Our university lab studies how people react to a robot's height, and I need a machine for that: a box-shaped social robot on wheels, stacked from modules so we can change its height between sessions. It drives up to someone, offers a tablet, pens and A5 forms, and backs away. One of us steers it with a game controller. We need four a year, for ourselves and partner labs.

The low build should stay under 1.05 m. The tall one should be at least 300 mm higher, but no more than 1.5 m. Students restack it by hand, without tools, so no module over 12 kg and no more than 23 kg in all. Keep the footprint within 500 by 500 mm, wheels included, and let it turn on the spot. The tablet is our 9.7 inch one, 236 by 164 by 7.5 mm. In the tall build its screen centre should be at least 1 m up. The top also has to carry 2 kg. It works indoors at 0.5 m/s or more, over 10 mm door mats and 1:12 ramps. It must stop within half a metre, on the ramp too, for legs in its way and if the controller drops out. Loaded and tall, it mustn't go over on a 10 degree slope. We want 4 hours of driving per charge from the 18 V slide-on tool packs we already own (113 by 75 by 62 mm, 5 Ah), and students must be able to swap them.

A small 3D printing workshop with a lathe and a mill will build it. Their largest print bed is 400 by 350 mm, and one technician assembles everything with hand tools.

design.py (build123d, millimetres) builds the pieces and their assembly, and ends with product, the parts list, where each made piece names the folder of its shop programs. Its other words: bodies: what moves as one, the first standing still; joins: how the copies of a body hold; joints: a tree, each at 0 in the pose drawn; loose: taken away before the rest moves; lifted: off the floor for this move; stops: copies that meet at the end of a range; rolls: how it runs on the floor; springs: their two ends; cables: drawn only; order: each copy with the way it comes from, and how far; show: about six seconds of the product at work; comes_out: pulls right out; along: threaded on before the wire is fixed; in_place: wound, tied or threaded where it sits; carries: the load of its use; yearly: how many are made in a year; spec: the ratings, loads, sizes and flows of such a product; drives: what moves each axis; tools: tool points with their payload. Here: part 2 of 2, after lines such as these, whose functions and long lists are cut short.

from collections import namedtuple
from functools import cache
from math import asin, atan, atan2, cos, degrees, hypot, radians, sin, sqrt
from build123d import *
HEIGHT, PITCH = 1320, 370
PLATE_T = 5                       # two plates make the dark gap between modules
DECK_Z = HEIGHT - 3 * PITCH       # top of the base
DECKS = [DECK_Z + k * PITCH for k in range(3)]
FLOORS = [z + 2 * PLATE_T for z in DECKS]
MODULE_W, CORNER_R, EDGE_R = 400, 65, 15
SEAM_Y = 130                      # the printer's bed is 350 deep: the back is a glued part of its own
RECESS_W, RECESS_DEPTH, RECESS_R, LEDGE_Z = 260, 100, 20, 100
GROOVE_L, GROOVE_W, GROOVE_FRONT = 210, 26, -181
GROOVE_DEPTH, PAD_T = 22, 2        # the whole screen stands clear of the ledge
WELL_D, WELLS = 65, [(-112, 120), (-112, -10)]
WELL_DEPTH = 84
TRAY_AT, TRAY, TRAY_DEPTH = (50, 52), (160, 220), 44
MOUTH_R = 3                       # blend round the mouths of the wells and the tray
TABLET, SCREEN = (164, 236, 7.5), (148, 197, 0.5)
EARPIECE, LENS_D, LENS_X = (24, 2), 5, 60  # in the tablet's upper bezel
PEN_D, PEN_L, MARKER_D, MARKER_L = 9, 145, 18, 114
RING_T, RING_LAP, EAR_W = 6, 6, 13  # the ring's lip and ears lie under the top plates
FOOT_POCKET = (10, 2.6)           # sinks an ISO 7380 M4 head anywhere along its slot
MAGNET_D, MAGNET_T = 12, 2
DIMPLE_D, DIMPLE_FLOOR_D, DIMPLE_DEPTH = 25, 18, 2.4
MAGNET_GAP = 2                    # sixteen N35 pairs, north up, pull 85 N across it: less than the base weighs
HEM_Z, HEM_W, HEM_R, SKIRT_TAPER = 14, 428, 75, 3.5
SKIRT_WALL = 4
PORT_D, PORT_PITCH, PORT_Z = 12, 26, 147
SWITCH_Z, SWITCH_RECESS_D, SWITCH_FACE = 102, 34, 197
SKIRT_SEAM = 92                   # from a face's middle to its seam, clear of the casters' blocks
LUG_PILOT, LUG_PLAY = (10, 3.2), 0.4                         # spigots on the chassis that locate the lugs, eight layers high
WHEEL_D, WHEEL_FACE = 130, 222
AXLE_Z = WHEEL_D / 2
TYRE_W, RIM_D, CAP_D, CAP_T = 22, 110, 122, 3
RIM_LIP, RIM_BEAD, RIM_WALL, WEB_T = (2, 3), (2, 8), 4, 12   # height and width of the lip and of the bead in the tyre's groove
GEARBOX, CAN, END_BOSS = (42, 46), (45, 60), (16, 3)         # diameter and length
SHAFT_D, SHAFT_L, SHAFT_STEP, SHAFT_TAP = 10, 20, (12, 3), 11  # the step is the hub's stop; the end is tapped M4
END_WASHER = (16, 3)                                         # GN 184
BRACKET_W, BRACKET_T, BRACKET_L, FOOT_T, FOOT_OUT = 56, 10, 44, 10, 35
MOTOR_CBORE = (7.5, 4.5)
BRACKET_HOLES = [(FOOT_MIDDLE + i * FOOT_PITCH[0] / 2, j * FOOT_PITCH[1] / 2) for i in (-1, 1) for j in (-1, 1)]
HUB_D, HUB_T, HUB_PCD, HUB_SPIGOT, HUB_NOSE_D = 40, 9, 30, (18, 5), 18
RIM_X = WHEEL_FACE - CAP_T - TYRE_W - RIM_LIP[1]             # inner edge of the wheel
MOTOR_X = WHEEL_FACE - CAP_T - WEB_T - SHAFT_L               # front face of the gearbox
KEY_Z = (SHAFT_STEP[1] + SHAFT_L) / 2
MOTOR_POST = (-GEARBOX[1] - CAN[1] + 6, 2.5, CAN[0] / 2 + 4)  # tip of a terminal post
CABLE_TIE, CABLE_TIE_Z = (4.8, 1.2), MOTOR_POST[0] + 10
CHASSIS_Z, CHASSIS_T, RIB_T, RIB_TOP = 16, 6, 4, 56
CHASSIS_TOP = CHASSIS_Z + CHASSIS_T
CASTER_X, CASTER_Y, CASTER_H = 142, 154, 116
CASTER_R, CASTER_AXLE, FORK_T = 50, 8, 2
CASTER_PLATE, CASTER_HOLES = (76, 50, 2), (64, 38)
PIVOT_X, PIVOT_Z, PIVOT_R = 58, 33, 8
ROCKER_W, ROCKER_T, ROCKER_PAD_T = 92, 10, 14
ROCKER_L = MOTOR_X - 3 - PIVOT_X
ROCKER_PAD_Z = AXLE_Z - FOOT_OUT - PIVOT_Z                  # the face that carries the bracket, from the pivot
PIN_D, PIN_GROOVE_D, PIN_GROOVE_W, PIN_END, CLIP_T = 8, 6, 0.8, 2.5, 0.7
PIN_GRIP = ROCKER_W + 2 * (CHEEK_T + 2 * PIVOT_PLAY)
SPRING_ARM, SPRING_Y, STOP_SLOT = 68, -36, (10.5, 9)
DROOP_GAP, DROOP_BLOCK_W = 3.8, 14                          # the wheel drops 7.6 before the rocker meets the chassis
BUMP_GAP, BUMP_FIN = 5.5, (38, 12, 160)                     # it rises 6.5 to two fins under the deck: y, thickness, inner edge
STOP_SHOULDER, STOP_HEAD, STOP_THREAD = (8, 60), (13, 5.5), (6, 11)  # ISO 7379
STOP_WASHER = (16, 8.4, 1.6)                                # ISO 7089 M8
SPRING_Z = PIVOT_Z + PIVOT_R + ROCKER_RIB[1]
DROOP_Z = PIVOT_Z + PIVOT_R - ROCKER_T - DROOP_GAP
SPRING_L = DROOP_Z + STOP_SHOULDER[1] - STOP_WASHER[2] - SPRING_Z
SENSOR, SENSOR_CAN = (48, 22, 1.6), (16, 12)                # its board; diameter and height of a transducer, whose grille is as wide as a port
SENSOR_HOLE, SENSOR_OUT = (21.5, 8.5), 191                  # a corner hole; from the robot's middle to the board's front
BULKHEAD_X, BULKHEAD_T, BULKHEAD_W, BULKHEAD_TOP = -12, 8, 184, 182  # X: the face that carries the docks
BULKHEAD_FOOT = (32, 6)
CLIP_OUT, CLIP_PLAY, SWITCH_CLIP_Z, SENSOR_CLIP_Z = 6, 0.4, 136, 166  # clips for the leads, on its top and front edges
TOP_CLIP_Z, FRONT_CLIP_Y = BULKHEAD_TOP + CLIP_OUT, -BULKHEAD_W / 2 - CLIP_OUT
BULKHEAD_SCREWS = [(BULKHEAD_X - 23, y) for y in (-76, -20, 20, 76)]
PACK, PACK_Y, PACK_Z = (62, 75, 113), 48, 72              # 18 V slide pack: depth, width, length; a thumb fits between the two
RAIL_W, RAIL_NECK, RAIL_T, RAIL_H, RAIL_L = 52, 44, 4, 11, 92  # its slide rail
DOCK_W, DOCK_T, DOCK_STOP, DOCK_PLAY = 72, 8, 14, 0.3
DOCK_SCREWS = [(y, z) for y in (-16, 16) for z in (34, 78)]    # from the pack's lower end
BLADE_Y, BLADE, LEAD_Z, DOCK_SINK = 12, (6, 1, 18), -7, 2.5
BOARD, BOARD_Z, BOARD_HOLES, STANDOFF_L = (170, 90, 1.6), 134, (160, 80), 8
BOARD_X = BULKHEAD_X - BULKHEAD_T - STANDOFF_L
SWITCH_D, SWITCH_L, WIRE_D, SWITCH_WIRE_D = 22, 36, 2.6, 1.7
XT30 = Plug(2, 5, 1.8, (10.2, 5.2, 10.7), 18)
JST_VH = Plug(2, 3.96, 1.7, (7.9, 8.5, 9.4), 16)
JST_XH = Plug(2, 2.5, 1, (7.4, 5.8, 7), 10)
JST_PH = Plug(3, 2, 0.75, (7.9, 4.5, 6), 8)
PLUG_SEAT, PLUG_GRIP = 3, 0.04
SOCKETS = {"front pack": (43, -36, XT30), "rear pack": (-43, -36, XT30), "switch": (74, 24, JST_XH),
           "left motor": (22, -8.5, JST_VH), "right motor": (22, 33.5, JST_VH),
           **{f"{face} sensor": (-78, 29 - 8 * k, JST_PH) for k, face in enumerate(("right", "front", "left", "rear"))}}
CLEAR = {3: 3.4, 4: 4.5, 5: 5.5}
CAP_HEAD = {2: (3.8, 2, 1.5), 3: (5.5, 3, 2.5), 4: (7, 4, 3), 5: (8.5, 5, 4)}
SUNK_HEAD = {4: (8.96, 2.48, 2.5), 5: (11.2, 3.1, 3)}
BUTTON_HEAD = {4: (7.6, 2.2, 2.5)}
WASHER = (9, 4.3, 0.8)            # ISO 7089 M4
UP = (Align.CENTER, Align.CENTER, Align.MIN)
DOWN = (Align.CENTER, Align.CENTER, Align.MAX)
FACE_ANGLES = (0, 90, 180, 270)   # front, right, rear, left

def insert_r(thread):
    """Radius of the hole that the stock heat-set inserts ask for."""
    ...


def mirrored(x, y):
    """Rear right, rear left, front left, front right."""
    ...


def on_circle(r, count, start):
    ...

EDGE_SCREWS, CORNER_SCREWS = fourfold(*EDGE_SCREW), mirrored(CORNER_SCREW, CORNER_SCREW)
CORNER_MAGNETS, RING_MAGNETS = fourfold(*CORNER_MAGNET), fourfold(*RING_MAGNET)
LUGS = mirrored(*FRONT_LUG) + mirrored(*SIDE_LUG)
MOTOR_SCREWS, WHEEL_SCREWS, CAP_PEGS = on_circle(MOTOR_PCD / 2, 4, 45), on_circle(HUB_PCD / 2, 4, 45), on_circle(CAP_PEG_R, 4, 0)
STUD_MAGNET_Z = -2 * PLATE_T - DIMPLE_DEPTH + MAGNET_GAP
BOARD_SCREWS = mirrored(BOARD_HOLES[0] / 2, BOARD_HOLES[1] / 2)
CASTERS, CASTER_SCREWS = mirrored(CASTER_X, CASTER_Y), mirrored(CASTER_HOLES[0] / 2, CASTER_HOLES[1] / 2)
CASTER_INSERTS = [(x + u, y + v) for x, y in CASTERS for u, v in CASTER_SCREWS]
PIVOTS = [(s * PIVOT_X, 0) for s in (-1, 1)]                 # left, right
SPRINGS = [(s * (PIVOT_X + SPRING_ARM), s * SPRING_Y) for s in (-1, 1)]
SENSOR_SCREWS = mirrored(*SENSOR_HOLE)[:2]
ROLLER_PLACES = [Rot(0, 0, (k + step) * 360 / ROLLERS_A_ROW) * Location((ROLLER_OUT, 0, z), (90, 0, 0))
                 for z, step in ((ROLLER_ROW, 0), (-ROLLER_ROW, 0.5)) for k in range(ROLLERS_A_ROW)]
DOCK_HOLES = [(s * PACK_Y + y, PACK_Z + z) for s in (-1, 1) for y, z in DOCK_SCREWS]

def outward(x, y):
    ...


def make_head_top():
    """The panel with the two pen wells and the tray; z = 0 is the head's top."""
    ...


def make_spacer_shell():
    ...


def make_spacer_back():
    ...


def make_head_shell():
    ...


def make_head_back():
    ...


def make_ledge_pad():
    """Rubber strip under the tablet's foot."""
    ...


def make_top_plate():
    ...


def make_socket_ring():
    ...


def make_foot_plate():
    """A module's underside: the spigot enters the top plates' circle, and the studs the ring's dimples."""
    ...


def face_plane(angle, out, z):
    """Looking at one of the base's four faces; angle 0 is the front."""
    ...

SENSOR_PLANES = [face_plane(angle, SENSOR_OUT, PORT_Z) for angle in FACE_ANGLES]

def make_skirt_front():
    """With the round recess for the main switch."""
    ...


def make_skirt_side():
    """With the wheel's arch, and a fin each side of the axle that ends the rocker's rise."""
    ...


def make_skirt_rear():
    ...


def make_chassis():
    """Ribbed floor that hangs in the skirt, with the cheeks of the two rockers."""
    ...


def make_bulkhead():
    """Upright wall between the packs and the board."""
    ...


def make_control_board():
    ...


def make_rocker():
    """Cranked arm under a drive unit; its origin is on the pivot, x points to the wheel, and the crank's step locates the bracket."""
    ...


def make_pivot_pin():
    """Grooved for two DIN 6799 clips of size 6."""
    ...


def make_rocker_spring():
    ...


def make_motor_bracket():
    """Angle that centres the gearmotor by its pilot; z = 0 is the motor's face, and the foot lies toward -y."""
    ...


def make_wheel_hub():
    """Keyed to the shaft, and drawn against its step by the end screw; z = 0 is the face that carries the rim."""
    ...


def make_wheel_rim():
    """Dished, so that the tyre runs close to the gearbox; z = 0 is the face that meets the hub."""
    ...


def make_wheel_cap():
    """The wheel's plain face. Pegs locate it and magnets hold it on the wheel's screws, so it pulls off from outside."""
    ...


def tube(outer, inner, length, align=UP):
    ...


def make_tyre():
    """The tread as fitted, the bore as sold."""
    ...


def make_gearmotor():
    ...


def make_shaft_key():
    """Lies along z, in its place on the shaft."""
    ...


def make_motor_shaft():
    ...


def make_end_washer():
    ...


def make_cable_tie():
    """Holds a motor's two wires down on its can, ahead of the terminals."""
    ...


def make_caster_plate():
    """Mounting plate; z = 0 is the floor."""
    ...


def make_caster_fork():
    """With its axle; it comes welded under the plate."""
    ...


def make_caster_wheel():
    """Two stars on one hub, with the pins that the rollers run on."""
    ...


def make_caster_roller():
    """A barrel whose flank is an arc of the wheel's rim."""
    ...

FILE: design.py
def make_range_sensor():
    """z = 0 is the front of its board; its socket stands on the back."""
    with BuildPart() as sensor:
        Box(*SENSOR, align=DOWN)
        with Locations(*mirrored(*SENSOR_HOLE)):
            Hole(1.1)
        with GridLocations(PORT_PITCH, 0, 2, 1):
            Cylinder(SENSOR_CAN[0] / 2, SENSOR_CAN[1], align=UP)
        with Locations((0, 0, SENSOR_CAN[1])), GridLocations(PORT_PITCH, 0, 2, 1):
            Hole(PORT_D / 2, 1)
        with Locations(Location((0, 0, -SENSOR[2]), (180, 0, 0))):
            add(socket_body(JST_PH))
    return sensor.part


def make_battery_dock():
    """Adapter for the 18 V slide pack: rails and stop. The origin is under the pack's rail."""
    with BuildPart() as dock:
        with Locations((-DOCK_T, 0, -DOCK_STOP)):
            Box(DOCK_T + RAIL_H - DOCK_PLAY, DOCK_W, DOCK_STOP + RAIL_L, align=(Align.MIN, Align.CENTER, Align.MIN))
        with BuildSketch():
            with Locations((-DOCK_PLAY, 0)):
                Rectangle(RAIL_T + 2 * DOCK_PLAY, RAIL_W + 2 * DOCK_PLAY, align=(Align.MIN, Align.CENTER))
                Rectangle(2 * RAIL_H, RAIL_NECK + 2 * DOCK_PLAY, align=(Align.MIN, Align.CENTER))
        extrude(amount=RAIL_L, mode=Mode.SUBTRACT)
        with Locations((0, -BLADE_Y), (0, BLADE_Y)):
            add(make_dock_blade(), mode=Mode.SUBTRACT)
        with Locations(*[Location((-DOCK_SINK, y, z), (0, 90, 0)) for y, z in DOCK_SCREWS]):
            CounterSinkHole(CLEAR[4] / 2, SUNK_HEAD[4][0] / 2, DOCK_T, 90)
            Cylinder(SUNK_HEAD[4][0] / 2, DOCK_SINK, align=UP, mode=Mode.SUBTRACT)
    return dock.part


def make_dock_blade():
    """One pole's contact; its tail comes out at the back of the dock."""
    low, high = LEAD_Z - 3, LEAD_Z + 3
    with BuildPart() as blade:
        with BuildSketch(Plane.XZ):
            Polygon((-DOCK_T, low), (BLADE[0], low), (BLADE[0], BLADE[2]), (1, BLADE[2]), (1, high), (-DOCK_T, high), align=None)
        extrude(amount=BLADE[1] / 2, both=True)
    return blade.part


def make_battery_pack():
    with BuildPart() as pack:
        with Locations((RAIL_H, 0, 0)):
            Box(PACK[0] - RAIL_H, *PACK[1:], align=(Align.MIN, Align.CENTER, Align.MIN))
        fillet(pack.edges().filter_by(Axis.Z).group_by(Axis.X)[-1], 9)
        fillet(pack.edges().group_by(Axis.Z)[-1], 4)
        with BuildSketch():
            Rectangle(RAIL_T, RAIL_W, align=(Align.MIN, Align.CENTER))
            Rectangle(RAIL_H, RAIL_NECK, align=(Align.MIN, Align.CENTER))
        extrude(amount=RAIL_L + 12)
        with Locations((0, -BLADE_Y), (0, BLADE_Y)):
            Box(BLADE[0] + 1, BLADE[1] + 1, BLADE[2], align=(Align.MIN, Align.CENTER, Align.MIN), mode=Mode.SUBTRACT)
        # Release button
        with BuildSketch(Plane.XZ):
            with Locations((RAIL_H, PACK[2])):
                Polygon((5, 0), (33, 0), (26, 5), (5, 3), align=None)
        extrude(amount=16, both=True)
    return pack.part


def make_main_switch():
    """Latching push button for a 22 mm panel hole; z = 0 is the panel's face."""
    with BuildPart() as switch:
        Cylinder(SWITCH_D / 2 + 2, 2.5, align=UP)
        chamfer(switch.edges().group_by(Axis.Z)[-1], 1)
        Cylinder(8, 5, align=UP)
        Cylinder(SWITCH_D / 2, SWITCH_L - 6, align=DOWN)
        with GridLocations(8, 0, 2, 1):
            Box(1, 4.8, SWITCH_L, align=DOWN)
    return switch.part


def plug_outline(kind, grip):
    """A plug's section: an XT30 is keyed by its bevelled end, a JST by a rib."""
    with BuildSketch() as outline:
        Rectangle(kind.body[0] - 1.6 + grip, kind.body[1] - 1.6)
        if kind == XT30:
            chamfer(outline.vertices().group_by(Axis.X)[-1], 1)
        else:
            Rectangle(2, kind.body[1] / 2, align=(Align.CENTER, Align.MIN))
    return outline.sketch


def socket_body(kind):
    with BuildPart() as body:
        Box(*kind.body, align=UP)
        extrude(Pos(0, 0, PLUG_SEAT) * plug_outline(kind, 0), kind.top, mode=Mode.SUBTRACT)
    return body.part


def board_socket(kind):
    with BuildPart() as socket:
        add(socket_body(kind))
        with GridLocations(kind.pitch, 0, kind.poles, 1):
            Cylinder(kind.hole / 2 - 0.1, 3.5, align=DOWN)
    return socket.part


def lead_plug(kind):
    with BuildPart() as plug:
        extrude(Pos(0, 0, PLUG_SEAT) * plug_outline(kind, PLUG_GRIP), kind.top - PLUG_SEAT)
    return plug.part


def make_tablet():
    """The origin is the middle of the lower rear edge."""
    with BuildPart() as tablet:
        with BuildSketch():
            RectangleRounded(*TABLET[:2], 10, align=(Align.CENTER, Align.MIN))
        extrude(amount=TABLET[2])
        with BuildSketch(Plane.XY.offset(TABLET[2])):
            with Locations((0, (3 * TABLET[1] + SCREEN[1]) / 4)):
                SlotOverall(*EARPIECE)
                with Locations((LENS_X, 0)):
                    Circle(LENS_D / 2)
        extrude(amount=-1, mode=Mode.SUBTRACT)
    return tablet.part


def make_tablet_screen():
    """Bonded to the tablet's face."""
    with BuildPart() as screen:
        with Locations((0, TABLET[1] / 2, TABLET[2])):
            Box(*SCREEN, align=UP)
    return screen.part


def make_pen():
    """The origin is the centre of its round lower end."""
    with BuildPart() as pen:
        Sphere(PEN_D / 2)
        Cylinder(PEN_D / 2, PEN_L - PEN_D / 2, align=UP)
        fillet(pen.edges().group_by(Axis.Z)[-1], 2)
    return pen.part


def make_highlighter():
    with BuildPart() as marker:
        Cylinder(MARKER_D / 2 - 0.5, MARKER_L, align=UP)
        with Locations((0, 0, MARKER_L)):
            Cylinder(MARKER_D / 2, 38, align=DOWN)
        fillet(marker.edges().group_by(Axis.Z)[-1], 4)
    return marker.part


# ================================================================ Standard parts
def key_socket(across, top, depth):
    with BuildPart() as socket:
        with BuildSketch(Plane.XY.offset(top)):
            RegularPolygon(across / 2, 6, major_radius=False)
        extrude(amount=-depth)
    return socket.part


@cache
def cap_screw(d, length):
    head_d, head_h, key = CAP_HEAD[d]
    with BuildPart() as screw:
        Cylinder(head_d / 2, head_h, align=UP)
        Cylinder(d / 2, length, align=DOWN)
        add(key_socket(key, head_h, 0.55 * head_h), mode=Mode.SUBTRACT)
    return screw.part


@cache
def sunk_screw(d, length):
    head_d, head_h, key = SUNK_HEAD[d]
    with BuildPart() as screw:
        Cone(d / 2, head_d / 2, head_h, align=DOWN)
        Cylinder(d / 2, length, align=DOWN)
        add(key_socket(key, 0, 0.7 * head_h), mode=Mode.SUBTRACT)
    return screw.part


@cache
def button_screw(d, length):
    head_d, head_h, key = BUTTON_HEAD[d]
    with BuildPart() as screw:
        Cylinder(head_d / 2, head_h, align=UP)
        fillet(screw.edges().group_by(Axis.Z)[-1], 0.85 * head_h)
        Cylinder(d / 2, length, align=DOWN)
        add(key_socket(key, head_h, 0.6 * head_h), mode=Mode.SUBTRACT)
    return screw.part


def stop_screw():
    """ISO 7379; z = 0 is the end of the shoulder."""
    with BuildPart() as screw:
        Cylinder(STOP_SHOULDER[0] / 2, STOP_SHOULDER[1], align=UP)
        Cylinder(STOP_THREAD[0] / 2, STOP_THREAD[1], align=DOWN)
        with Locations((0, 0, STOP_SHOULDER[1])):
            Cylinder(STOP_HEAD[0] / 2, STOP_HEAD[1], align=UP)
        add(key_socket(4, STOP_SHOULDER[1] + STOP_HEAD[1], 3.3), mode=Mode.SUBTRACT)
    return screw.part


def nut(d, across, height):
    with BuildPart() as body:
        add(key_socket(across, height, height))
        Hole(d / 2)
    return body.part


def standoff():
    with BuildPart() as post:
        add(key_socket(5.5, STANDOFF_L, STANDOFF_L))
        Cylinder(1.5, 6, align=DOWN)
        with Locations((0, 0, STANDOFF_L)):
            Hole(1.5, 6)
    return post.part


def e_clip():
    with BuildPart() as clip:
        add(tube(12, PIN_GROOVE_D, CLIP_T))
        Box(12, 5.3, CLIP_T, align=(Align.MIN, Align.CENTER, Align.MIN), mode=Mode.SUBTRACT)
    return clip.part


@cache
def insert(d, length):
    return tube(2 * insert_r(d), d, length, DOWN)


@cache
def magnet():
    with BuildPart() as disc:
        Cylinder(MAGNET_D / 2, MAGNET_T, align=UP)
        chamfer(disc.edges().filter_by(GeomType.CIRCLE), 0.2)
    return disc.part


# ================================================================ Places
FLIP = Rot(180, 0, 0)
DRIVES = [face_plane(angle, MOTOR_X, AXLE_Z).location for angle in (270, 90)]        # left, right
FOOT_PLACES = [at * Location((y, -FOOT_OUT, x), (-90, 0, 0)) for at in DRIVES for x, y in BRACKET_HOLES]
CASTER_HUBS = [Plane((x, y, CASTER_R), x_dir=(0, 0, -1), z_dir=(x, 0, 0)).location for x, y in CASTERS]
ROLLERS = [hub * at for hub in CASTER_HUBS for at in ROLLER_PLACES]
SENSORS = [plane.location for plane in SENSOR_PLANES]
SWITCH_AT = face_plane(0, SWITCH_FACE, SWITCH_Z).location
BOARD_AT = Plane((BOARD_X, 0, BOARD_Z), x_dir=(0, -1, 0), z_dir=(-1, 0, 0)).location
PLUGS = {kind: [BOARD_AT * Pos(x, y, BOARD[2]) for x, y, its in SOCKETS.values() if its == kind] for kind in (XT30, JST_VH, JST_XH, JST_PH)}
SENSOR_PLUGS = PLUGS[JST_PH] + [at * Pos(0, 0, -SENSOR[2]) * FLIP for at in SENSORS]  # at the board, then at the sensors
PACKS = [Pos(BULKHEAD_X + DOCK_T, y, PACK_Z) for y in (-PACK_Y, PACK_Y)]             # front, rear
CAP_Z, END_Z = SHAFT_L + WEB_T, SHAFT_L + HUB_SPIGOT[1]

# The tablet's foot stands against the groove's front wall, and its top leans on the back of the recess
TABLET_RUN = RECESS_DEPTH - MODULE_W / 2 - GROOVE_FRONT
TABLET_LEAN = degrees(atan(TABLET_RUN / sqrt(TABLET[1] ** 2 + TABLET[2] ** 2 - TABLET_RUN ** 2)) - atan(TABLET[2] / TABLET[1]))
PAD_Z = FLOORS[2] + LEDGE_Z - GROOVE_DEPTH
TABLET_AT = Location((0, GROOVE_FRONT + TABLET[2] * cos(radians(TABLET_LEAN)), PAD_Z + PAD_T), (90 - TABLET_LEAN, 0, 0))
WELL_FLOORS = [Location((x, y, HEIGHT - WELL_DEPTH), (0, 0, heading)) for (x, y), heading in zip(WELLS, (165, 135))]


def pen_lean():
    """Two pens lie side by side from the corner of a well to its rim: the foot of one, and its lean."""
    foot = Vector(-sqrt((WELL_D - PEN_D) ** 2 - PEN_D ** 2) / 2, PEN_D / 2, PEN_D / 2)
    rim = [Vector(x, y, WELL_DEPTH - MOUTH_R + up) - foot for out, up in on_circle(MOUTH_R, 72, 0)[:18]
           for x, y in on_circle(WELL_D / 2 + MOUTH_R - out, 720, 0)[:60]]
    return foot, degrees(min(atan(p.X / p.Z) - asin(sqrt(PEN_D ** 2 / 4 - p.Y ** 2) / hypot(p.X, p.Z)) for p in rim if abs(p.Y) < PEN_D / 2))


if __name__ == "__main__":
    top_plate, ring, foot_plate = make_top_plate(), make_socket_ring(), make_foot_plate()
    spacer_shell, spacer_back, skirt_side = make_spacer_shell(), make_spacer_back(), make_skirt_side()
    rocker, pivot_pin, spring, clip = make_rocker(), make_pivot_pin(), make_rocker_spring(), e_clip()
    caster_plate, caster_fork, caster_wheel = make_caster_plate(), make_caster_fork(), make_caster_wheel()
    bracket, gearmotor, shaft, hub = make_motor_bracket(), make_gearmotor(), make_motor_shaft(), make_wheel_hub()
    rim, tyre, cap, cable_tie = make_wheel_rim(), make_tyre(), make_wheel_cap(), make_cable_tie()
    key, end_washer, stop = make_shaft_key(), make_end_washer(), stop_screw()
    dock, blade, pack = make_battery_dock(), make_dock_blade(), make_battery_pack()
    caster_roller, sensor, post = make_caster_roller(), make_range_sensor(), standoff()
    pack_socket, motor_socket, switch_socket, sensor_socket = map(board_socket, PLUGS)
    pack_plug, motor_plug, switch_plug, sensor_plug = map(lead_plug, PLUGS)
    washer_4, washer_8, ballpoint, marker = tube(*WASHER), tube(*STOP_WASHER), make_pen(), make_highlighter()
    foot, lean = pen_lean()
    assembly = Compound(children=[
        Location() * make_chassis(),  # Chassis-1
        Location() * make_skirt_front(),  # Skirt front-1
        *[Rot(0, 0, angle) * skirt_side for angle in (0, 180)],  # Skirt side
        Location() * make_skirt_rear(),  # Skirt rear-1
        *[Pos(x, y, CHASSIS_TOP + LUG_PILOT[1]) * FLIP * insert(5, 10) for x, y in LUGS],  # Lug insert
        *[Pos(x, y, CHASSIS_Z) * FLIP * sunk_screw(5, 20) for x, y in LUGS],  # Lug screw
        SWITCH_AT * make_main_switch(),  # Main switch-1
        SWITCH_AT * Pos(0, 0, -SKIRT_WALL) * FLIP * nut(SWITCH_D, 27, 3),  # Switch nut-1
        *[at * sensor for at in SENSORS],  # Range sensor
        *[at * Pos(x, y, 0) * FLIP * insert(2, 4) for at in SENSORS for x, y in SENSOR_SCREWS],  # Sensor insert
        *[at * Pos(x, y, -SENSOR[2]) * FLIP * cap_screw(2, 6) for at in SENSORS for x, y in SENSOR_SCREWS],  # Sensor screw
        *[at * bracket for at in DRIVES],  # Motor bracket
        *[at * insert(5, 10) for at in FOOT_PLACES],  # Bracket insert
        *[at * Pos(0, 0, FOOT_T) * cap_screw(5, 20) for at in FOOT_PLACES],  # Bracket screw
        *[at * gearmotor for at in DRIVES],  # Gearmotor
        *[at * shaft for at in DRIVES],  # Motor shaft
        *[at * Pos(0, 0, CABLE_TIE_Z) * cable_tie for at in DRIVES],  # Cable tie
        *[at * Pos(x, y, BRACKET_T - MOTOR_CBORE[1]) * cap_screw(4, 12) for at in DRIVES for x, y in MOTOR_SCREWS],  # Motor screw
        *[at * Pos(0, 0, KEY_Z) * key for at in DRIVES],  # Shaft key
        *[at * Pos(0, 0, SHAFT_L) * hub for at in DRIVES],  # Wheel hub
        *[at * Pos(0, 0, END_Z) * end_washer for at in DRIVES],  # End washer
        *[at * Pos(0, 0, END_Z + END_WASHER[1]) * sunk_screw(4, 16) for at in DRIVES],  # End screw
        *[at * Pos(0, 0, SHAFT_L) * rim for at in DRIVES],  # Wheel rim
        *[at * Pos(0, 0, CAP_Z - TYRE_W) * tyre for at in DRIVES],  # Tyre
        *[at * Pos(x, y, CAP_Z) * sunk_screw(4, 20) for at in DRIVES for x, y in WHEEL_SCREWS],  # Wheel screw
        *[at * Pos(0, 0, CAP_Z) * cap for at in DRIVES],  # Wheel cap
        *[at * Pos(x, y, CAP_Z) * magnet() for at in DRIVES for x, y in WHEEL_SCREWS],  # Cap magnet
        *[Rot(0, 0, angle) * Pos(PIVOT_X, 0, PIVOT_Z) * rocker for angle in (180, 0)],  # Rocker
        *[Location((x, y, PIVOT_Z), (90, 0, 0)) * pivot_pin for x, y in PIVOTS],  # Pivot pin
        *[Location((x, s * PIN_GRIP / 2, PIVOT_Z), (-s * 90, 0, s * 90)) * clip for x, _ in PIVOTS for s in (-1, 1)],  # Pivot clip
        *[Pos(x, y, DROOP_Z) * insert(6, 10) for x, y in SPRINGS],  # Stop insert
        *[Pos(x, y, SPRING_Z) * spring for x, y in SPRINGS],  # Rocker spring
        *[Pos(x, y, SPRING_Z + SPRING_L) * washer_8 for x, y in SPRINGS],  # Stop washer
        *[Pos(x, y, DROOP_Z) * stop for x, y in SPRINGS],  # Stop screw
        *[Pos(x, y, 0) * caster_plate for x, y in CASTERS],  # Caster plate
        *[Pos(x, y, 0) * caster_fork for x, y in CASTERS],  # Caster fork
        *[at * caster_wheel for at in CASTER_HUBS],  # Caster wheel
        *[at * caster_roller for at in ROLLERS],  # Caster roller
        *[Pos(x, y, CASTER_H) * FLIP * insert(4, 8) for x, y in CASTER_INSERTS],  # Caster insert
        *[Pos(x, y, CASTER_H - CASTER_PLATE[2]) * FLIP * cap_screw(4, 10) for x, y in CASTER_INSERTS],  # Caster screw
        Location() * make_bulkhead(),  # Bulkhead-1
        *[Pos(x, y, RIB_TOP) * insert(4, 8) for x, y in BULKHEAD_SCREWS],  # Bulkhead insert
        *[Pos(x, y, RIB_TOP + BULKHEAD_FOOT[1]) * washer_4 for x, y in BULKHEAD_SCREWS],  # Bulkhead washer
        *[Pos(x, y, RIB_TOP + BULKHEAD_FOOT[1] + WASHER[2]) * cap_screw(4, 16) for x, y in BULKHEAD_SCREWS],  # Bulkhead screw
        *[at * dock for at in PACKS],  # Battery dock
        *[at * Pos(0, s * BLADE_Y, 0) * blade for at in PACKS for s in (-1, 1)],  # Dock blade
        *[Location((BULKHEAD_X, y, z), (0, 90, 0)) * insert(4, 8) for y, z in DOCK_HOLES],  # Dock insert
        *[Location((BULKHEAD_X + DOCK_T - DOCK_SINK, y, z), (0, 90, 0)) * sunk_screw(4, 12) for y, z in DOCK_HOLES],  # Dock screw
        *[at * pack for at in PACKS],  # Battery pack
        *[BOARD_AT * Pos(x, y, -STANDOFF_L) * insert(3, 5) for x, y in BOARD_SCREWS],  # Standoff insert
        *[BOARD_AT * Pos(x, y, -STANDOFF_L) * post for x, y in BOARD_SCREWS],  # Standoff
        BOARD_AT * make_control_board(),  # Control board-1
        *[BOARD_AT * Pos(x, y, BOARD[2]) * cap_screw(3, 6) for x, y in BOARD_SCREWS],  # Board screw
        *[at * motor_socket for at in PLUGS[JST_VH]],  # Board socket
        *[at * motor_plug for at in PLUGS[JST_VH]],  # Lead plug
        *[at * pack_socket for at in PLUGS[XT30]],  # Pack socket
        *[at * pack_plug for at in PLUGS[XT30]],  # Pack plug
        PLUGS[JST_XH][0] * switch_socket,  # Switch socket-1
        PLUGS[JST_XH][0] * switch_plug,  # Switch plug-1
        *[at * sensor_socket for at in PLUGS[JST_PH]],  # Sensor socket
        *[at * sensor_plug for at in SENSOR_PLUGS],  # Sensor plug
        *[Pos(0, 0, z) * ring for z in DECKS],  # Socket ring
        *[Location((0, 0, z), (0, 0, angle)) * top_plate for z in DECKS for angle in FACE_ANGLES],  # Top plate
        *[Pos(x, y, z - RING_T) * insert(4, 8) for z in DECKS for x, y in EDGE_SCREWS],  # Edge insert
        *[Pos(x, y, z + PLATE_T) * sunk_screw(4, 20) for z in DECKS for x, y in EDGE_SCREWS],  # Edge screw
        *[Pos(x, y, z) * insert(4, 8) for z in DECKS for x, y in CORNER_SCREWS],  # Corner insert
        *[Pos(x, y, z + PLATE_T) * sunk_screw(4, 12) for z in DECKS for x, y in CORNER_SCREWS],  # Corner screw
        *[Pos(x, y, z + PLATE_T - MAGNET_T) * magnet() for z in DECKS for x, y in CORNER_MAGNETS],  # Plate magnet
        *[Pos(x, y, z - DIMPLE_DEPTH - MAGNET_T) * magnet() for z in DECKS for x, y in RING_MAGNETS],  # Ring magnet
        *[Pos(0, 0, z) * foot_plate for z in FLOORS],  # Foot plate
        *[Pos(x, y, z) * FLIP * insert(4, 8) for z in FLOORS for x, y in EDGE_SCREWS],  # Foot insert
        *[Pos(x, y, z - PLATE_T + FOOT_POCKET[1]) * FLIP * button_screw(4, 10) for z in FLOORS for x, y in EDGE_SCREWS],  # Foot screw
        *[Pos(x, y, z - PLATE_T + MAGNET_GAP) * magnet() for z in FLOORS for x, y in CORNER_MAGNETS],  # Foot magnet
        *[Pos(x, y, z + STUD_MAGNET_Z) * magnet() for z in FLOORS for x, y in RING_MAGNETS],  # Stud magnet
        *[Pos(0, 0, z) * spacer_shell for z in FLOORS[:2]],  # Spacer shell
        *[Pos(0, 0, z) * spacer_back for z in FLOORS[:2]],  # Spacer back
        Pos(0, 0, FLOORS[2]) * make_head_shell(),  # Head shell-1
        Pos(0, 0, FLOORS[2]) * make_head_back(),  # Head back-1

        Pos(0, 0, HEIGHT) * make_head_top(),  # Head top-1
        Pos(0, GROOVE_FRONT + GROOVE_W / 2, PAD_Z) * make_ledge_pad(),  # Ledge pad-1
        TABLET_AT * make_tablet(),  # Tablet-1
        TABLET_AT * make_tablet_screen(),  # Tablet screen-1
        *[well * Location((foot.X, s * foot.Y, foot.Z), (0, lean, 0)) * ballpoint for well in WELL_FLOORS for s in (-1, 1)],  # Pen
        WELL_FLOORS[0] * Pos(0, PEN_D + MARKER_D / 2 + 2, 0) * marker,  # Pink highlighter-1
        WELL_FLOORS[1] * Pos(0, -PEN_D - MARKER_D / 2 - 2, 0) * marker,  # Orange highlighter-1
    ])


# ================================================================ The product
def copies(name, count, batch=0):
    """The names in one of a piece's equal batches."""
    return [f"{name}-{batch * count + k + 1}" for k in range(count)]


def made(name, material, finish):
    return {name: {"folder": name.lower().replace(" ", "_"), "material": material, "finish": finish}}


def bought(what, *names, **more):
    return {name: {"bought": what, **more} for name in names}


def thread(d, pitch, start, end, male=False):
    return {"male": male, "d": d, "pitch": pitch, "from": start, "to": end}


def put(names, way=(0, 0, 1), travel=30):
    return {"put": names if isinstance(names, list) else [names], "from": way, "travel": travel}


def group(name, *steps):
    return {"group": name, "steps": list(steps)}


def carrier(module, x, y):
    """The printed part of module 0 (base) to 3 (head) that lies at this point of the plan."""
    if module == 0:
        in_corner = min(abs(x), abs(y)) > SKIRT_SEAM
        return PANELS[mirrored(1, 1).index((x / abs(x), y / abs(y))) - 3] if in_corner else PANELS[FACES.index((*outward(x, y), 0))]
    return f"{'Head' if module == 3 else 'Spacer'} {'back' if y > SEAM_Y else 'shell'}-{1 if module == 3 else module}"


def deck_inserts(k):
    return list(zip(copies("Edge insert", 8, k) + copies("Corner insert", 4, k), [carrier(k, *p) for p in EDGE_SCREWS + CORNER_SCREWS]))


def foot_inserts(k):
    return list(zip(copies("Foot insert", 8, k), [carrier(k + 1, *p) for p in EDGE_SCREWS]))


def top_connector(k):
    return [f"Socket ring-{k + 1}", *copies("Top plate", 4, k), *copies("Edge screw", 8, k), *copies("Corner screw", 4, k),
            *copies("Plate magnet", 8, k), *copies("Ring magnet", 8, k), *(name for name, _ in deck_inserts(k))]


def foot_connector(k):
    return [f"Foot plate-{k + 1}", *(c for name in ("Foot insert", "Foot screw", "Foot magnet", "Stud magnet") for c in copies(name, 8, k))]


def top_steps(k):
    return [put(f"Socket ring-{k + 1}"), put(copies("Ring magnet", 8, k)), put(copies("Top plate", 4, k)), put(copies("Plate magnet", 8, k)),
            put(copies("Edge screw", 8, k) + copies("Corner screw", 4, k))]


def module_steps(k):
    """Glues the shell of module k + 1 together and screws its foot plate on."""
    return [put(carrier(k + 1, 0, 0)), put(carrier(k + 1, 0, MODULE_W), (0, 1, 0)), put(copies("Foot insert", 8, k), BELOW),
            group(f"foot {k + 1}", put(f"Foot plate-{k + 1}"), put(copies("Foot magnet", 8, k) + copies("Stud magnet", 8, k))),
            put(f"@foot {k + 1}", BELOW), put(copies("Foot screw", 8, k), BELOW)]


def drive_steps(k):
    """Builds a drive unit on its rocker, pins it between the cheeks and screws its spring down."""
    n, out, inward = k + 1, (2 * k - 1, 0, 0), (1 - 2 * k, 0, 0)
    return [group(f"drive {n}", put(f"Rocker-{n}"), put(copies("Bracket insert", 4, k)), put(f"Motor bracket-{n}"),
                  put(copies("Bracket screw", 4, k), travel=80), put([f"Gearmotor-{n}", f"Motor shaft-{n}"], inward, 160),
                  put(copies("Motor screw", 4, k), out), put(f"Shaft key-{n}", (0, out[0], 0), 4)),
            put(f"@drive {n}", travel=60), put(f"Pivot pin-{n}", FACES[0], 220), put(copies("Pivot clip", 2, k)),
            put(f"Rocker spring-{n}", travel=50), put(f"Stop washer-{n}"), put(f"Stop screw-{n}", travel=70)]


def wheel_steps(k):
    """A wheel goes on from outside, through its arch, and one screw holds it."""
    n, out, inward = k + 1, (2 * k - 1, 0, 0), (1 - 2 * k, 0, 0)
    return [group(f"wheel {n}", put(f"Wheel hub-{n}"), put(f"Wheel rim-{n}", out), put(copies("Wheel screw", 4, k), out, 40), put(f"Tyre-{n}", out)),
            put(f"@wheel {n}", out, 40), put(f"End washer-{n}", out), put(f"End screw-{n}", out),
            group(f"cap {n}", put(f"Wheel cap-{n}"), put(copies("Cap magnet", 4, k), inward)), put(f"@cap {n}", out)]


def panel_steps(k):
    """Fits one panel of the skirt with its inserts and its sensor, and lowers it onto the chassis' spigots; the front one takes the switch."""
    inside = FACES[k - 2]
    switch = [put("Main switch-1", FACES[0], 60), put("Switch nut-1", inside, 45)] if k == 0 else []
    corner = [carrier(0, *p) for p in CASTERS].index(PANELS[k])
    lugs = [c for c, p in zip(copies("Lug insert", 8), LUGS) if carrier(0, *p) == PANELS[k]]
    return [group(f"panel {k + 1}", put(PANELS[k]), put(lugs + copies("Caster insert", 4, corner), BELOW, 120),
                  put([c for c, host in deck_inserts(0) if host == PANELS[k]]), *switch,
                  put(copies("Sensor insert", 2, k), inside), put(f"Range sensor-{k + 1}", inside, 60), put(copies("Sensor screw", 2, k), inside)),
            put(f"@panel {k + 1}", travel=220)]


def caster_steps(k):
    """A caster goes up into its corner of the closed skirt."""
    return [put([*(f"Caster {part}-{k + 1}" for part in ("plate", "fork", "wheel")), *copies("Caster roller", len(ROLLER_PLACES), k)], BELOW, 120),
            put(copies("Caster screw", 4, k), BELOW, 130)]


def plug_end(socket, pole):
    """Where a wire leaves its plug on the board."""
    u, v, kind = SOCKETS[socket]
    return [BOARD_X - BOARD[2] - kind.top, -u - pole * kind.pitch / 2, BOARD_Z + v], [-1, 0, 0]


def lead(socket, pole, *way, end=(), d=WIRE_D):
    """One wire from its plug on the board; pole -1 is the red one. way: points and directions in the base; end: those on a rocker."""
    return {"d": d, "finish": "red plastic" if pole < 0 else "black plastic",
            "through": [*(["base", *point] for point in (plug_end(socket, pole), *way)), *end]}


def sensor_lead(face, *way):
    """Three cores in one sheath, from the board to the plug on a sensor."""
    dx, dy, _ = FACES[("front", "right", "rear", "left").index(face)]
    out = SENSOR_OUT - SENSOR[2] - JST_PH.top
    return lead(f"{face} sensor", 0, *way, ([dx * out, dy * out, PORT_Z], [dx, dy, 0]))


def pack_lead(socket, side, pole):
    middle, y, z = -SOCKETS[socket][0], side * PACK_Y - pole * BLADE_Y, PACK_Z + LEAD_Z
    return lead(socket, pole, ([BOARD_X - 34, (middle + y) / 2, z + 16], [0, -0.3 * pole, -1]),
                ([BOARD_X - 18, y, z], [1, 0, 0]), ([BULKHEAD_X, y, z], [1, 0, 0]))


def motor_loop(side, pole):
    """A wire's end: it turns back over the can, runs under the cable tie and is soldered to its post."""
    post, y, z = MOTOR_X + MOTOR_POST[0], -pole * MOTOR_POST[1], AXLE_Z + (CAN[0] + WIRE_D) / 2
    turn, r = post + 22, 4 * WIRE_D
    way = [([side * turn, y, z + 2 * r], [side, 0, 0]), ([side * (turn + r), y, z + r], [0, 0, -1]),
           ([side * turn, y, z], [-side, 0, 0]), ([side * (post + 1.5), y, z], [-side, 0, 0])]
    return [[f"{SIDES[side > 0]} rocker", *point] for point in way]


def through_clip(y, z):
    """Straight through one of the bulkhead's clips, from behind the board."""
    return [([x, y, z], [1, 0, 0]) for x in (BOARD_X - BOARD[2] - JST_VH.top, BULKHEAD_X)]


BELOW = (0, 0, -1)
FACES = [(0, -1, 0), (1, 0, 0), (0, 1, 0), (-1, 0, 0)]
PANELS = ["Skirt front-1", "Skirt side-1", "Skirt rear-1", "Skirt side-2"]
SIDES = ["left", "right"]
MODULES = ["base", "lower spacer", "upper spacer", "head"]
WHEEL_PIECES = {"Motor shaft": 1, "Shaft key": 1, "Wheel hub": 1, "End washer": 1, "End screw": 1, "Wheel rim": 1, "Tyre": 1,
                "Wheel screw": 4, "Wheel cap": 1, "Cap magnet": 4}
ROCKER_PIECES = {"Rocker": 1, "Bracket insert": 4, "Motor bracket": 1, "Bracket screw": 4, "Gearmotor": 1, "Motor screw": 4, "Cable tie": 1}
PENS = [*copies("Pen", 4), "Pink highlighter-1", "Orange highlighter-1"]
GEARMOTOR = "brushed DC gear motor 42 mm, 24 V 35 W, 49:1, keyed 10 mm shaft in two ball bearings, 200 N radial"
CASTER = "omni wheel castor 100 mm, two rows of rollers, ball bearings, plate 76 x 50, 20 kg"
DOCK = "battery adapter for 18 V slide packs, keyed, 20 A, with contact blades and leads"
WHITE, BLACK, BLUE_GREY = "#f4f3ef plastic", "#202126 plastic", "#5b8299 plastic"
CONNECTORS = [("Board socket", "Lead plug", JST_VH), ("Pack socket", "Pack plug", XT30),
              ("Switch socket", "Switch plug", JST_XH), ("Sensor socket", "Sensor plug", JST_PH)]
BOARD_SOCKETS = [c for socket, _, kind in CONNECTORS for c in copies(socket, len(PLUGS[kind]))]
BOARD_PLUGS = [c for _, plug, kind in CONNECTORS for c in copies(plug, len(PLUGS[kind]))]
DROOP_REACH = SPRING_ARM + DROOP_BLOCK_W / 2
DROOP = degrees(atan((PIVOT_Z - DROOP_Z) / DROOP_REACH) - asin((ROCKER_T - PIVOT_R) / hypot(DROOP_REACH, PIVOT_Z - DROOP_Z)))
BUMP = degrees(asin((ROCKER_PAD_Z + BUMP_GAP) / hypot(ROCKER_L, ROCKER_PAD_Z)) - atan(ROCKER_PAD_Z / ROCKER_L))

product = {
    "name": "Stackable box service robot",
    "yearly": 4,
    "pieces": {
        **{k: v for name in ("Spacer shell", "Spacer back", "Head shell", "Head back", "Head top") for k, v in made(name, "PLA", WHITE).items()},
        **made("Top plate", "PLA", BLUE_GREY), **made("Foot plate", "PLA", "#3c4f5e plastic"), **made("Socket ring", "PLA", BLACK),
        **{k: v for name in ("Skirt front", "Skirt side", "Skirt rear", "Chassis", "Bulkhead", "Rocker", "Wheel rim", "Wheel cap")
           for k, v in made(name, "PETG", BLACK).items()},
        **made("Motor bracket", "aluminium 6061-T6", "aluminium"), **made("Wheel hub", "aluminium 6061-T6", "aluminium"),
        **made("Pivot pin", "stainless steel 303", "stainless steel"), **made("Rocker spring", "spring steel", "steel"),
        **made("Ledge pad", "rubber", "light grey rubber"), **made("Control board", "FR4", "#4b2a7b plastic"),
        **bought(GEARMOTOR, "Gearmotor", material="steel", finish="steel", grams=540,
                 threads=[thread(4, 0.7, [x, y, 0], [x, y, -8]) for x, y in MOTOR_SCREWS]),
        **bought(GEARMOTOR, "Motor shaft", material="steel", finish="steel", grams=28, threads=[thread(4, 0.7, [0, 0, SHAFT_L], [0, 0, SHAFT_L - SHAFT_TAP])]),
        **bought("parallel key DIN 6885 A 3 x 3 x 14", "Shaft key", material="steel", finish="steel", grams=1),
        **bought("countersunk shaft end washer GN 184 16", "End washer", material="steel", finish="blackened steel", grams=4),
        **bought("solid rubber tyre 130 x 22, grooved for a 110 rim", "Tyre", material="rubber", finish="black rubber", grams=95),
        **bought(CASTER, "Caster plate", material="steel", finish="zinc steel", grams=58),
        **bought(CASTER, "Caster fork", material="steel", finish="zinc steel", grams=130),
        **bought(CASTER, "Caster wheel", material="PA6", finish="grey plastic", grams=130),
        **bought(CASTER, "Caster roller", material="PA6", finish="black plastic", grams=10),
        **bought("ultrasonic range sensor 40 kHz, 3.3 V 20 mA, 20 to 3000 mm, one signal wire, JST PH socket", "Range sensor",
                 material="FR4", finish="black plastic", grams=9),
        **bought(DOCK, "Battery dock", material="ABS", finish="#14788c plastic", grams=70),
        **bought(DOCK, "Dock blade", material="brass", finish="nickel", grams=2),
        **bought("power tool battery pack Li-ion 18 V 5 Ah with protection and thermistor", "Battery pack",
                 material="ABS", finish="black plastic", grams=640),
        **bought("latching push button switch 22 mm, 24 V 10 A", "Main switch", material="PA6", finish="black plastic", grams=25,
                 threads=[thread(SWITCH_D, 1, [0, 0, 0], [0, 0, -15], True)]),
        **bought("panel nut M22 x 1", "Switch nut", material="brass", finish="nickel", grams=6, threads=[thread(SWITCH_D, 1, [0, 0, 0], [0, 0, 3])]),
        **bought("JST VH header B2P-VH, 10 A", "Board socket", material="PA6", finish="white plastic", grams=1),
        **bought("JST VH plug VHR-2N, 10 A", "Lead plug", material="PA6", finish="white plastic", grams=1),
        **bought("Amass XT30UPB-M board connector, 15 A", "Pack socket", material="PA6", finish="yellow plastic", grams=1),
        **bought("Amass XT30U-F plug, 15 A", "Pack plug", material="PA6", finish="yellow plastic", grams=1),
        **bought("JST XH header B2B-XH-A, 3 A", "Switch socket", material="PA6", finish="white plastic", grams=0.3),
        **bought("JST XH plug XHP-2, 3 A", "Switch plug", material="PA6", finish="white plastic", grams=0.3),
        **bought("JST PH header B3B-PH-K, 2 A", "Sensor socket", material="PA6", finish="white plastic", grams=0.2),
        **bought("JST PH plug PHR-3, 2 A", "Sensor plug", material="PA6", finish="white plastic", grams=0.2),
        **bought("hexagon standoff M3 x 8, male and female", "Standoff", material="brass", finish="brass", grams=2,
                 threads=[thread(3, 0.5, [0, 0, 0], [0, 0, -6], True), thread(3, 0.5, [0, 0, STANDOFF_L], [0, 0, STANDOFF_L - 6])]),
        **bought("shoulder screw ISO 7379 8 x 60, M6", "Stop screw", material="steel", finish="blackened steel", grams=30,
                 threads=[thread(STOP_THREAD[0], 1, [0, 0, 0], [0, 0, -STOP_THREAD[1]], True)]),
        **bought("cable tie 4.8 x 200", "Cable tie", material="PA6", finish="black plastic", grams=1),
        **bought("DIN6799 6", "Pivot clip"), **bought("ISO7089 M4", "Bulkhead washer"), **bought("ISO7089 M8", "Stop washer"),
        **bought("ISO4762 M3x6", "Board screw"), **bought("ISO4762 M4x10", "Caster screw"), **bought("ISO4762 M4x12", "Motor screw"),
        **bought("ISO4762 M4x16", "Bulkhead screw"), **bought("ISO4762 M5x20", "Bracket screw"),
        **bought("ISO7380 M4x10", "Foot screw", finish="blackened steel"),
        **bought("ISO10642 M4x12", "Corner screw", finish="blackened steel"), **bought("ISO10642 M4x12", "Dock screw"),
        **bought("ISO10642 M4x20", "Edge screw", "Wheel screw", finish="blackened steel"),
        **bought("ISO10642 M4x16", "End screw"), **bought("ISO10642 M5x20", "Lug screw"),
        **bought("INSERT M4x8", "Caster insert", "Bulkhead insert", "Dock insert", "Edge insert", "Corner insert", "Foot insert"),
        **bought("INSERT M3x5", "Standoff insert"), **bought("INSERT M5x10", "Lug insert", "Bracket insert"), **bought("INSERT M6x10", "Stop insert"),
        **bought("INSERT M2x4", "Sensor insert"), **bought("ISO4762 M2x6", "Sensor screw"),
        **bought("MAGNET 12x2", "Plate magnet", "Ring magnet", "Foot magnet", "Stud magnet", "Cap magnet"),
        **bought("tablet computer 9.7 inch", "Tablet", material="aluminium", finish="white plastic", grams=370, prop=True),
        **bought("tablet computer 9.7 inch", "Tablet screen", material="glass", finish="#4336ee plastic", grams=70, prop=True),
        **bought("ballpoint pen", "Pen", material="PS", finish="#1d2f52 plastic", grams=7, prop=True),
        **bought("highlighter, pink", "Pink highlighter", material="PP", finish="#ff3fae plastic", grams=16, prop=True),
        **bought("highlighter, orange", "Orange highlighter", material="PP", finish="#ff5a36 plastic", grams=16, prop=True),
    },
    "bodies": {
        "base": [],
        **{f"{side} {body}": [c for name, count in pieces.items() for c in copies(name, count, k)]
           for body, pieces in (("rocker", ROCKER_PIECES), ("wheel", WHEEL_PIECES)) for k, side in enumerate(SIDES)},
        **{f"caster wheel {n}": [f"Caster wheel-{n}"] for n in range(1, 5)},
        **{f"roller {n}": [c] for n, c in enumerate(copies("Caster roller", len(ROLLERS)), 1)},
        **{f"pack {n}": [f"Battery pack-{n}"] for n in (1, 2)},
        **{MODULES[n]: [f"Spacer shell-{n}", f"Spacer back-{n}", *foot_connector(n - 1), *top_connector(n)] for n in (1, 2)},
        "head": ["Head shell-1", "Head back-1", "Head top-1", "Ledge pad-1", *foot_connector(2), *PENS],
        "tablet": ["Tablet-1", "Tablet screen-1"],
    },
    "joins": [
        # The knurled inserts are melted in
        *([insert_name, host, "press"] for k in range(3) for insert_name, host in deck_inserts(k) + foot_inserts(k)),
        *([c, carrier(0, *p), "press"] for c, p in zip(copies("Lug insert", 8), LUGS)),
        *([c, carrier(0, *p), "press"] for c, p in zip(copies("Caster insert", 16), CASTER_INSERTS)),
        *([c, panel, "press"] for k, panel in enumerate(PANELS) for c in copies("Sensor insert", 2, k)),
        *([c, f"Rocker-{k + 1}", "press"] for k in range(2) for c in copies("Bracket insert", 4, k)),
        *([c, "Chassis-1", "press"] for c in copies("Stop insert", 2) + copies("Bulkhead insert", 4)),
        *([c, "Bulkhead-1", "press"] for c in copies("Dock insert", 8) + copies("Standoff insert", 4)),
        *([c, f"Top plate-{4 * k + j % 4 + 1}", "glue"] for k in range(3) for j, c in enumerate(copies("Plate magnet", 8, k))),
        *([c, f"Socket ring-{k + 1}", "glue"] for k in range(3) for c in copies("Ring magnet", 8, k)),
        *([c, f"Foot plate-{k + 1}", "glue"] for k in range(3) for c in copies("Foot magnet", 8, k) + copies("Stud magnet", 8, k)),
        *([carrier(n, 0, 0), carrier(n, 0, MODULE_W), "glue"] for n in (1, 2, 3)),
        ["Head top-1", "Head shell-1", "glue"], ["Head top-1", "Head back-1", "glue"], ["Ledge pad-1", "Head shell-1", "glue"],
        *([f"Cable tie-{n}", f"Gearmotor-{n}", "tie"] for n in (1, 2)),
        *([c, f"Wheel cap-{k + 1}", "glue"] for k in range(2) for c in copies("Cap magnet", 4, k)),
        *([c, screw, "magnet"] for c, screw in zip(copies("Cap magnet", 8), copies("Wheel screw", 8))),
        *([f"Tyre-{n}", f"Wheel rim-{n}", "press"] for n in (1, 2)),
        *([c, "Control board-1", "solder"] for c in BOARD_SOCKETS),
        # The plugs latch or grip in their sockets
        *([c, socket, "press"] for c, socket in zip(BOARD_PLUGS + copies("Sensor plug", 4, 1), BOARD_SOCKETS + copies("Range sensor", 4))),
        *([c, "Head top-1", "rests"] for c in PENS),
    ],
    "joints": [
        *({"name": f"{side} rocker", "type": "hinge", "on": "base", "moves": f"{side} rocker", "at": [x, y, PIVOT_Z], "axis": [0, -x / PIVOT_X, 0],
           "range": [-DROOP, BUMP], "lifted": True} for side, (x, y) in zip(SIDES, PIVOTS)),
        *({"name": f"{side} wheel", "type": "hinge", "on": f"{side} rocker", "moves": f"{side} wheel", "at": [s * RIM_X, 0, AXLE_Z], "axis": [1, 0, 0]}
          for s, side in zip((-1, 1), SIDES)),
        *({"name": f"caster {n}", "type": "hinge", "on": "base", "moves": f"caster wheel {n}",
           "at": [x, y, CASTER_R], "axis": [1, 0, 0]} for n, (x, y) in enumerate(CASTERS, 1)),
        # A caster runs sideways on its rollers
        *({"name": f"roller {k + 1}", "type": "hinge", "on": f"caster wheel {k // len(ROLLER_PLACES) + 1}", "moves": f"roller {k + 1}",
           "at": list(at.position), "axis": list(at.z_axis.direction)} for k, at in enumerate(ROLLERS)),
        *({"name": f"pack {n}", "type": "slide", "on": "base", "moves": f"pack {n}", "at": [BULKHEAD_X + DOCK_T, y, PACK_Z], "axis": [0, 0, 1],
           "range": [0, DECK_Z - PACK_Z], "comes_out": True} for n, y in ((1, -PACK_Y), (2, PACK_Y))),
        # Weight and magnets keep a module on. It lifts or peels right off, and fits on any other in four ways
        *({"name": f"{MODULES[k + 1]} lift", "type": "slide", "on": MODULES[k], "moves": MODULES[k + 1], "at": [0, 0, z + PLATE_T], "axis": [0, 0, 1],
           "range": [0, 120], "comes_out": True} for k, z in enumerate(DECKS)),
        {"name": "tablet lift", "type": "slide", "on": "head", "moves": "tablet", "at": list(TABLET_AT.position), "axis": [0, 0, 1],
         "range": [0, 150], "loose": True},
    ],
    "stops": [stop for n, (side, panel) in enumerate(zip(SIDES, PANELS[::-2]), 1)
              for stop in ({"joint": f"{side} rocker", "at": -DROOP, "between": [f"Rocker-{n}", "Chassis-1"]},
                           {"joint": f"{side} rocker", "at": BUMP, "between": [f"Rocker-{n}", panel]})],
    # With its unit's weight each spring puts 49 N on a tyre, forward and backward, tall and short: 40 N at full drop, 57 N at full rise.
    # At a grip of 0.6 that is 59 N of thrust either way. Loaded and from rest, the casters need 27 N for a 5 mm strip and 40 N for a 10 mm mat.
    # The tyres drop 5 with the leading casters on that mat, and 6.4 at the foot of a 1:12 ramp. The game controller's slow key holds it to 0.3 m/s for edges.
    # The casters keep the rest of the weight. With the payload none lifts under 17.6 N m fore and aft, a slope of 9 degrees; empty it is 14.4 N m.
    "springs": [{"copy": f"Rocker spring-{n}", "from": ["base", [x, y, SPRING_Z + SPRING_L]], "to": [f"{side} rocker", [x, y, SPRING_Z]]}
                for n, (side, (x, y)) in enumerate(zip(SIDES, SPRINGS), 1)],
    # On 18 V the 24 V gearmotors give about 100 rpm free, 90 on a level floor and 75 at their rated torque.
    # They take 1 A for 0.78 N m when they drive, and give 1.72 N m for 1 A when they brake.
    # Down a ramp the controller holds them to 90 rpm, which it reckons from their voltage and current.
    # The controller is to ramp up at 0.5 m/s2 and down at 1.2 at most, and eases a stop so that it brakes with no more than 0.55 A.
    # That is 29 N, a grip of 0.3 and 14.9 N m with the payload on any slope: it stops in 0.2 m on the level and 0.4 m down the 1:12 ramp.
    # The gearbox's own bearings carry the wheel, 21 from its face: 60 N when driving, 110 N on a sill.
    "drives": [{"joint": f"{side} wheel", "by": [f"Gearmotor-{n}", f"Motor shaft-{n}"], "rated": 1.6, "peak": 2.5, "speed": 540, "brake": False}
               for n, side in enumerate(SIDES, 1)],
    "rolls": {"along": [0, -1, 0],
              "wheels": [["left wheel", "Tyre-1"], ["right wheel", "Tyre-2"],
                         *([f"caster {k + 1}", *copies("Caster roller", len(ROLLER_PLACES), k)] for k in range(4))]},
    "tools": [{"on": "Head top-1", "at": [*TRAY_AT, HEIGHT - TRAY_DEPTH], "payload_kg": 2}],
    "carries": [{"on": ["Head top-1"], "newtons": 20}],
    # Rails
    #   18 V from each pack: dock, lead, XT30 J1 or J2, a 7.5 A fuse and a Schottky diode each. One more 7.5 A fuse guards all behind the joint.
    #   18 V switched, 0.5 A: a 1 A fuse, then out and back through J3 and the latching front button. It feeds the logic and the relays' coils,
    #     and charges the motor rail's 1000 uF through 100 ohm and a diode, so no contact sees an inrush and the motors cannot feed it back.
    #   18 V for the motors, 6.4 A at most: through relay K1, once the capacitor is full. A 24 V clamp diode takes the braking current.
    #   5 V, 1 A: step-down module on the switched rail. 3.3 V, 0.5 A: regulator on the 5 V rail, for the ESP32, its watchdog, the range sensors and the lamp.
    # Loads
    #   Left motor: DRV8874 (6 A), relay K2, J4, left motor lead. Right motor: the same through J5, over the bulkhead.
    #   Each bridge limits itself to 3.2 A (2.5 N m). Hot, at 0.3 ohm and 36 K/W, it rises 45 K at the rated torque and 110 K at that limit.
    #   Range sensors: right, front, left and rear on J8 to J11, each with a lead of three cores and a pin of the ESP32.
    # Stop
    #   The controller ramps to rest for anything within 0.7 m of the leading face, and for a hand or foot within 0.15 m of any face's sensor.
    #   It does so too after 0.1 s without the game controller's link, then shorts the motors through the bridges and leaves the relays in.
    #   It trips on a bridge's fault line, or after 0.5 s over 1.1 A (26 N in all; 1.5 A while it speeds up). At a grip of 0.5 the tyres slip at 2 A.
    #   A trip, the game controller's stop key or a reset drops K1 and K2 through Q1; a hung program does so through
    #     the watchdog and Q2, and the front button by taking their supply away.
    #   K1 then cuts the bridges' supply, and K2 puts 33 ohm across each motor: 0.46 A, 24 N, 1.1 m/s2 and 12.4 N m from full speed, also with no power.
    #   K3 shorts the motors 1.2 s later and while the robot is off, so on the 1:12 ramp it creeps at under 0.03 m/s, even with no friction.
    #   There are no holding brakes or encoders: an operator steers it by sight.
    # Packs and motors have AWG 16 wires, the switch AWG 22 and the sensors AWG 28. No cable leaves the base, and the tablet has its own cell.
    "cables": [wire for pole in (-1, 1) for wire in (
        pack_lead("front pack", -1, pole),
        pack_lead("rear pack", 1, pole),
        lead("switch", pole, ([-60 + 2 * pole, -86, 147 + pole], [0, -1, -0.9]), *through_clip(FRONT_CLIP_Y, SWITCH_CLIP_Z + pole),
             ([8 - 2 * pole, -120, 118], [0, -1, -0.6]), ([-4 * pole, SWITCH_L - SWITCH_FACE, SWITCH_Z], [0, -1, 0]), d=SWITCH_WIRE_D),
        lead("left motor", pole, ([-72, -14 - 2 * pole, 132], [-1, 0.4, 0]), end=motor_loop(-1, pole)),
        lead("right motor", pole, ([-58, -12 - 2 * pole, 178], [0, 0.8, 1]), *through_clip(-1.5 - 1.5 * pole, TOP_CLIP_Z),
             ([6, -1.5 - 2 * pole, 166], [0, 0, -1]), ([44, -2 * pole, 104], [1, 0, 0]), end=motor_loop(1, pole)),
    )] + [
        sensor_lead("right", ([-60, 58, 172], [0, -1, 0.3]), ([-60, 20, 184], [0, -1, 0.3]), *through_clip(3, TOP_CLIP_Z),
                    ([8, 5, 166], [0, 0, -1]), ([50, 6, 124], [1, 0, 0])),
        sensor_lead("front", ([-68, 52, 157], [0, -1, 0]), ([-68, -74, SENSOR_CLIP_Z], [0, -1, 0]), *through_clip(FRONT_CLIP_Y, SENSOR_CLIP_Z),
                    ([8, -120, 160], [0, -1, -0.3])),
        sensor_lead("left", ([-95, 36, 140], [-1, -1, 0]), ([-150, 0, PORT_Z], [-1, 0, 0])),
        sensor_lead("rear", ([-56, 98, 139], [0, 1, 0]), ([-26, 136, 143], [1, 1, 0])),
    ],
    # Every screw of the chassis and the drives has a nylon locking patch.
    # The leads are laid in their clips and soldered as their plugs go in; they have no steps of their own
    "order": [
        put("Chassis-1"), put(copies("Bulkhead insert", 4) + copies("Stop insert", 2), travel=50), *drive_steps(0), *drive_steps(1),
        group("bulkhead", put("Bulkhead-1"), put(copies("Dock insert", 8), (1, 0, 0)), put(copies("Standoff insert", 4), (-1, 0, 0), 40),
              *(put([f"Battery dock-{k + 1}", *copies("Dock blade", 2, k)], (1, 0, 0)) for k in range(2)), put(copies("Dock screw", 8), (1, 0, 0), 40)),
        put("@bulkhead", travel=60), put(copies("Bulkhead washer", 4), travel=160), put(copies("Bulkhead screw", 4), travel=160),
        put(copies("Standoff", 4), (-1, 0, 0)),
        group("board", put("Control board-1"), put(BOARD_SOCKETS, (-1, 0, 0))),
        {"put": ["@board"], "path": [[-10, 0, 0], [0, 0, 120]]}, put(copies("Board screw", 4), (-1, 0, 0)),
        put(BOARD_PLUGS, (-1, 0, 0)), {"put": copies("Cable tie", 2), "in_place": "tied"},
        # The side panels go first; front and rear slide down their dovetails
        *(step for k in (1, 3, 0, 2) for step in panel_steps(k)), put(copies("Lug screw", 8), BELOW, 40),
        *(step for k in range(4) for step in caster_steps(k)), *wheel_steps(0), *wheel_steps(1),
        *(put(c, FACES[k - 2]) for k, c in enumerate(copies("Sensor plug", 4, 1))),
        *top_steps(0),
        *(put(c, travel=160) for c in copies("Battery pack", 2)),
        *(step for n in (1, 2) for step in (group(MODULES[n], *module_steps(n - 1), put([c for c, _ in deck_inserts(n)]), *top_steps(n)),
                                            put(f"@{MODULES[n]}"))),
        group("head", *module_steps(2), put("Head top-1", travel=100), put("Ledge pad-1", travel=320)), put("@head"),
        put(["Tablet-1", "Tablet screen-1"], travel=320), *(put(c, travel=150) for c in PENS),
    ],
    "show": [
        {"move": {"roll": 500}, "seconds": 1.5},
        {"move": {"tablet lift": 130}, "seconds": 0.7}, {"move": {"tablet lift": 0}, "seconds": 0.6},
        {"move": {"roll": 0}, "seconds": 1.5},
        *({"move": {f"{module} lift": 100}, "seconds": 0.6} for module in MODULES[:0:-1]),
        {"move": {f"{module} lift": 0 for module in MODULES[1:]}, "seconds": 0.8},
    ],
    # It draws 75 W with both drives at their rated torque, and about 30 W on a level floor, from 180 Wh.
    # As printed this one weighs 20 kg, and 22 kg with the payload; its springs and drives are sized for that.
    "spec": {"size": [2 * WHEEL_FACE, HEM_W, None], "grams": 17500, "volts": 18, "watts": 75, "run_hours": 4,
             "loads": [{"joint": f"{side} wheel", "newton_metres": 2.5} for side in SIDES]},
}
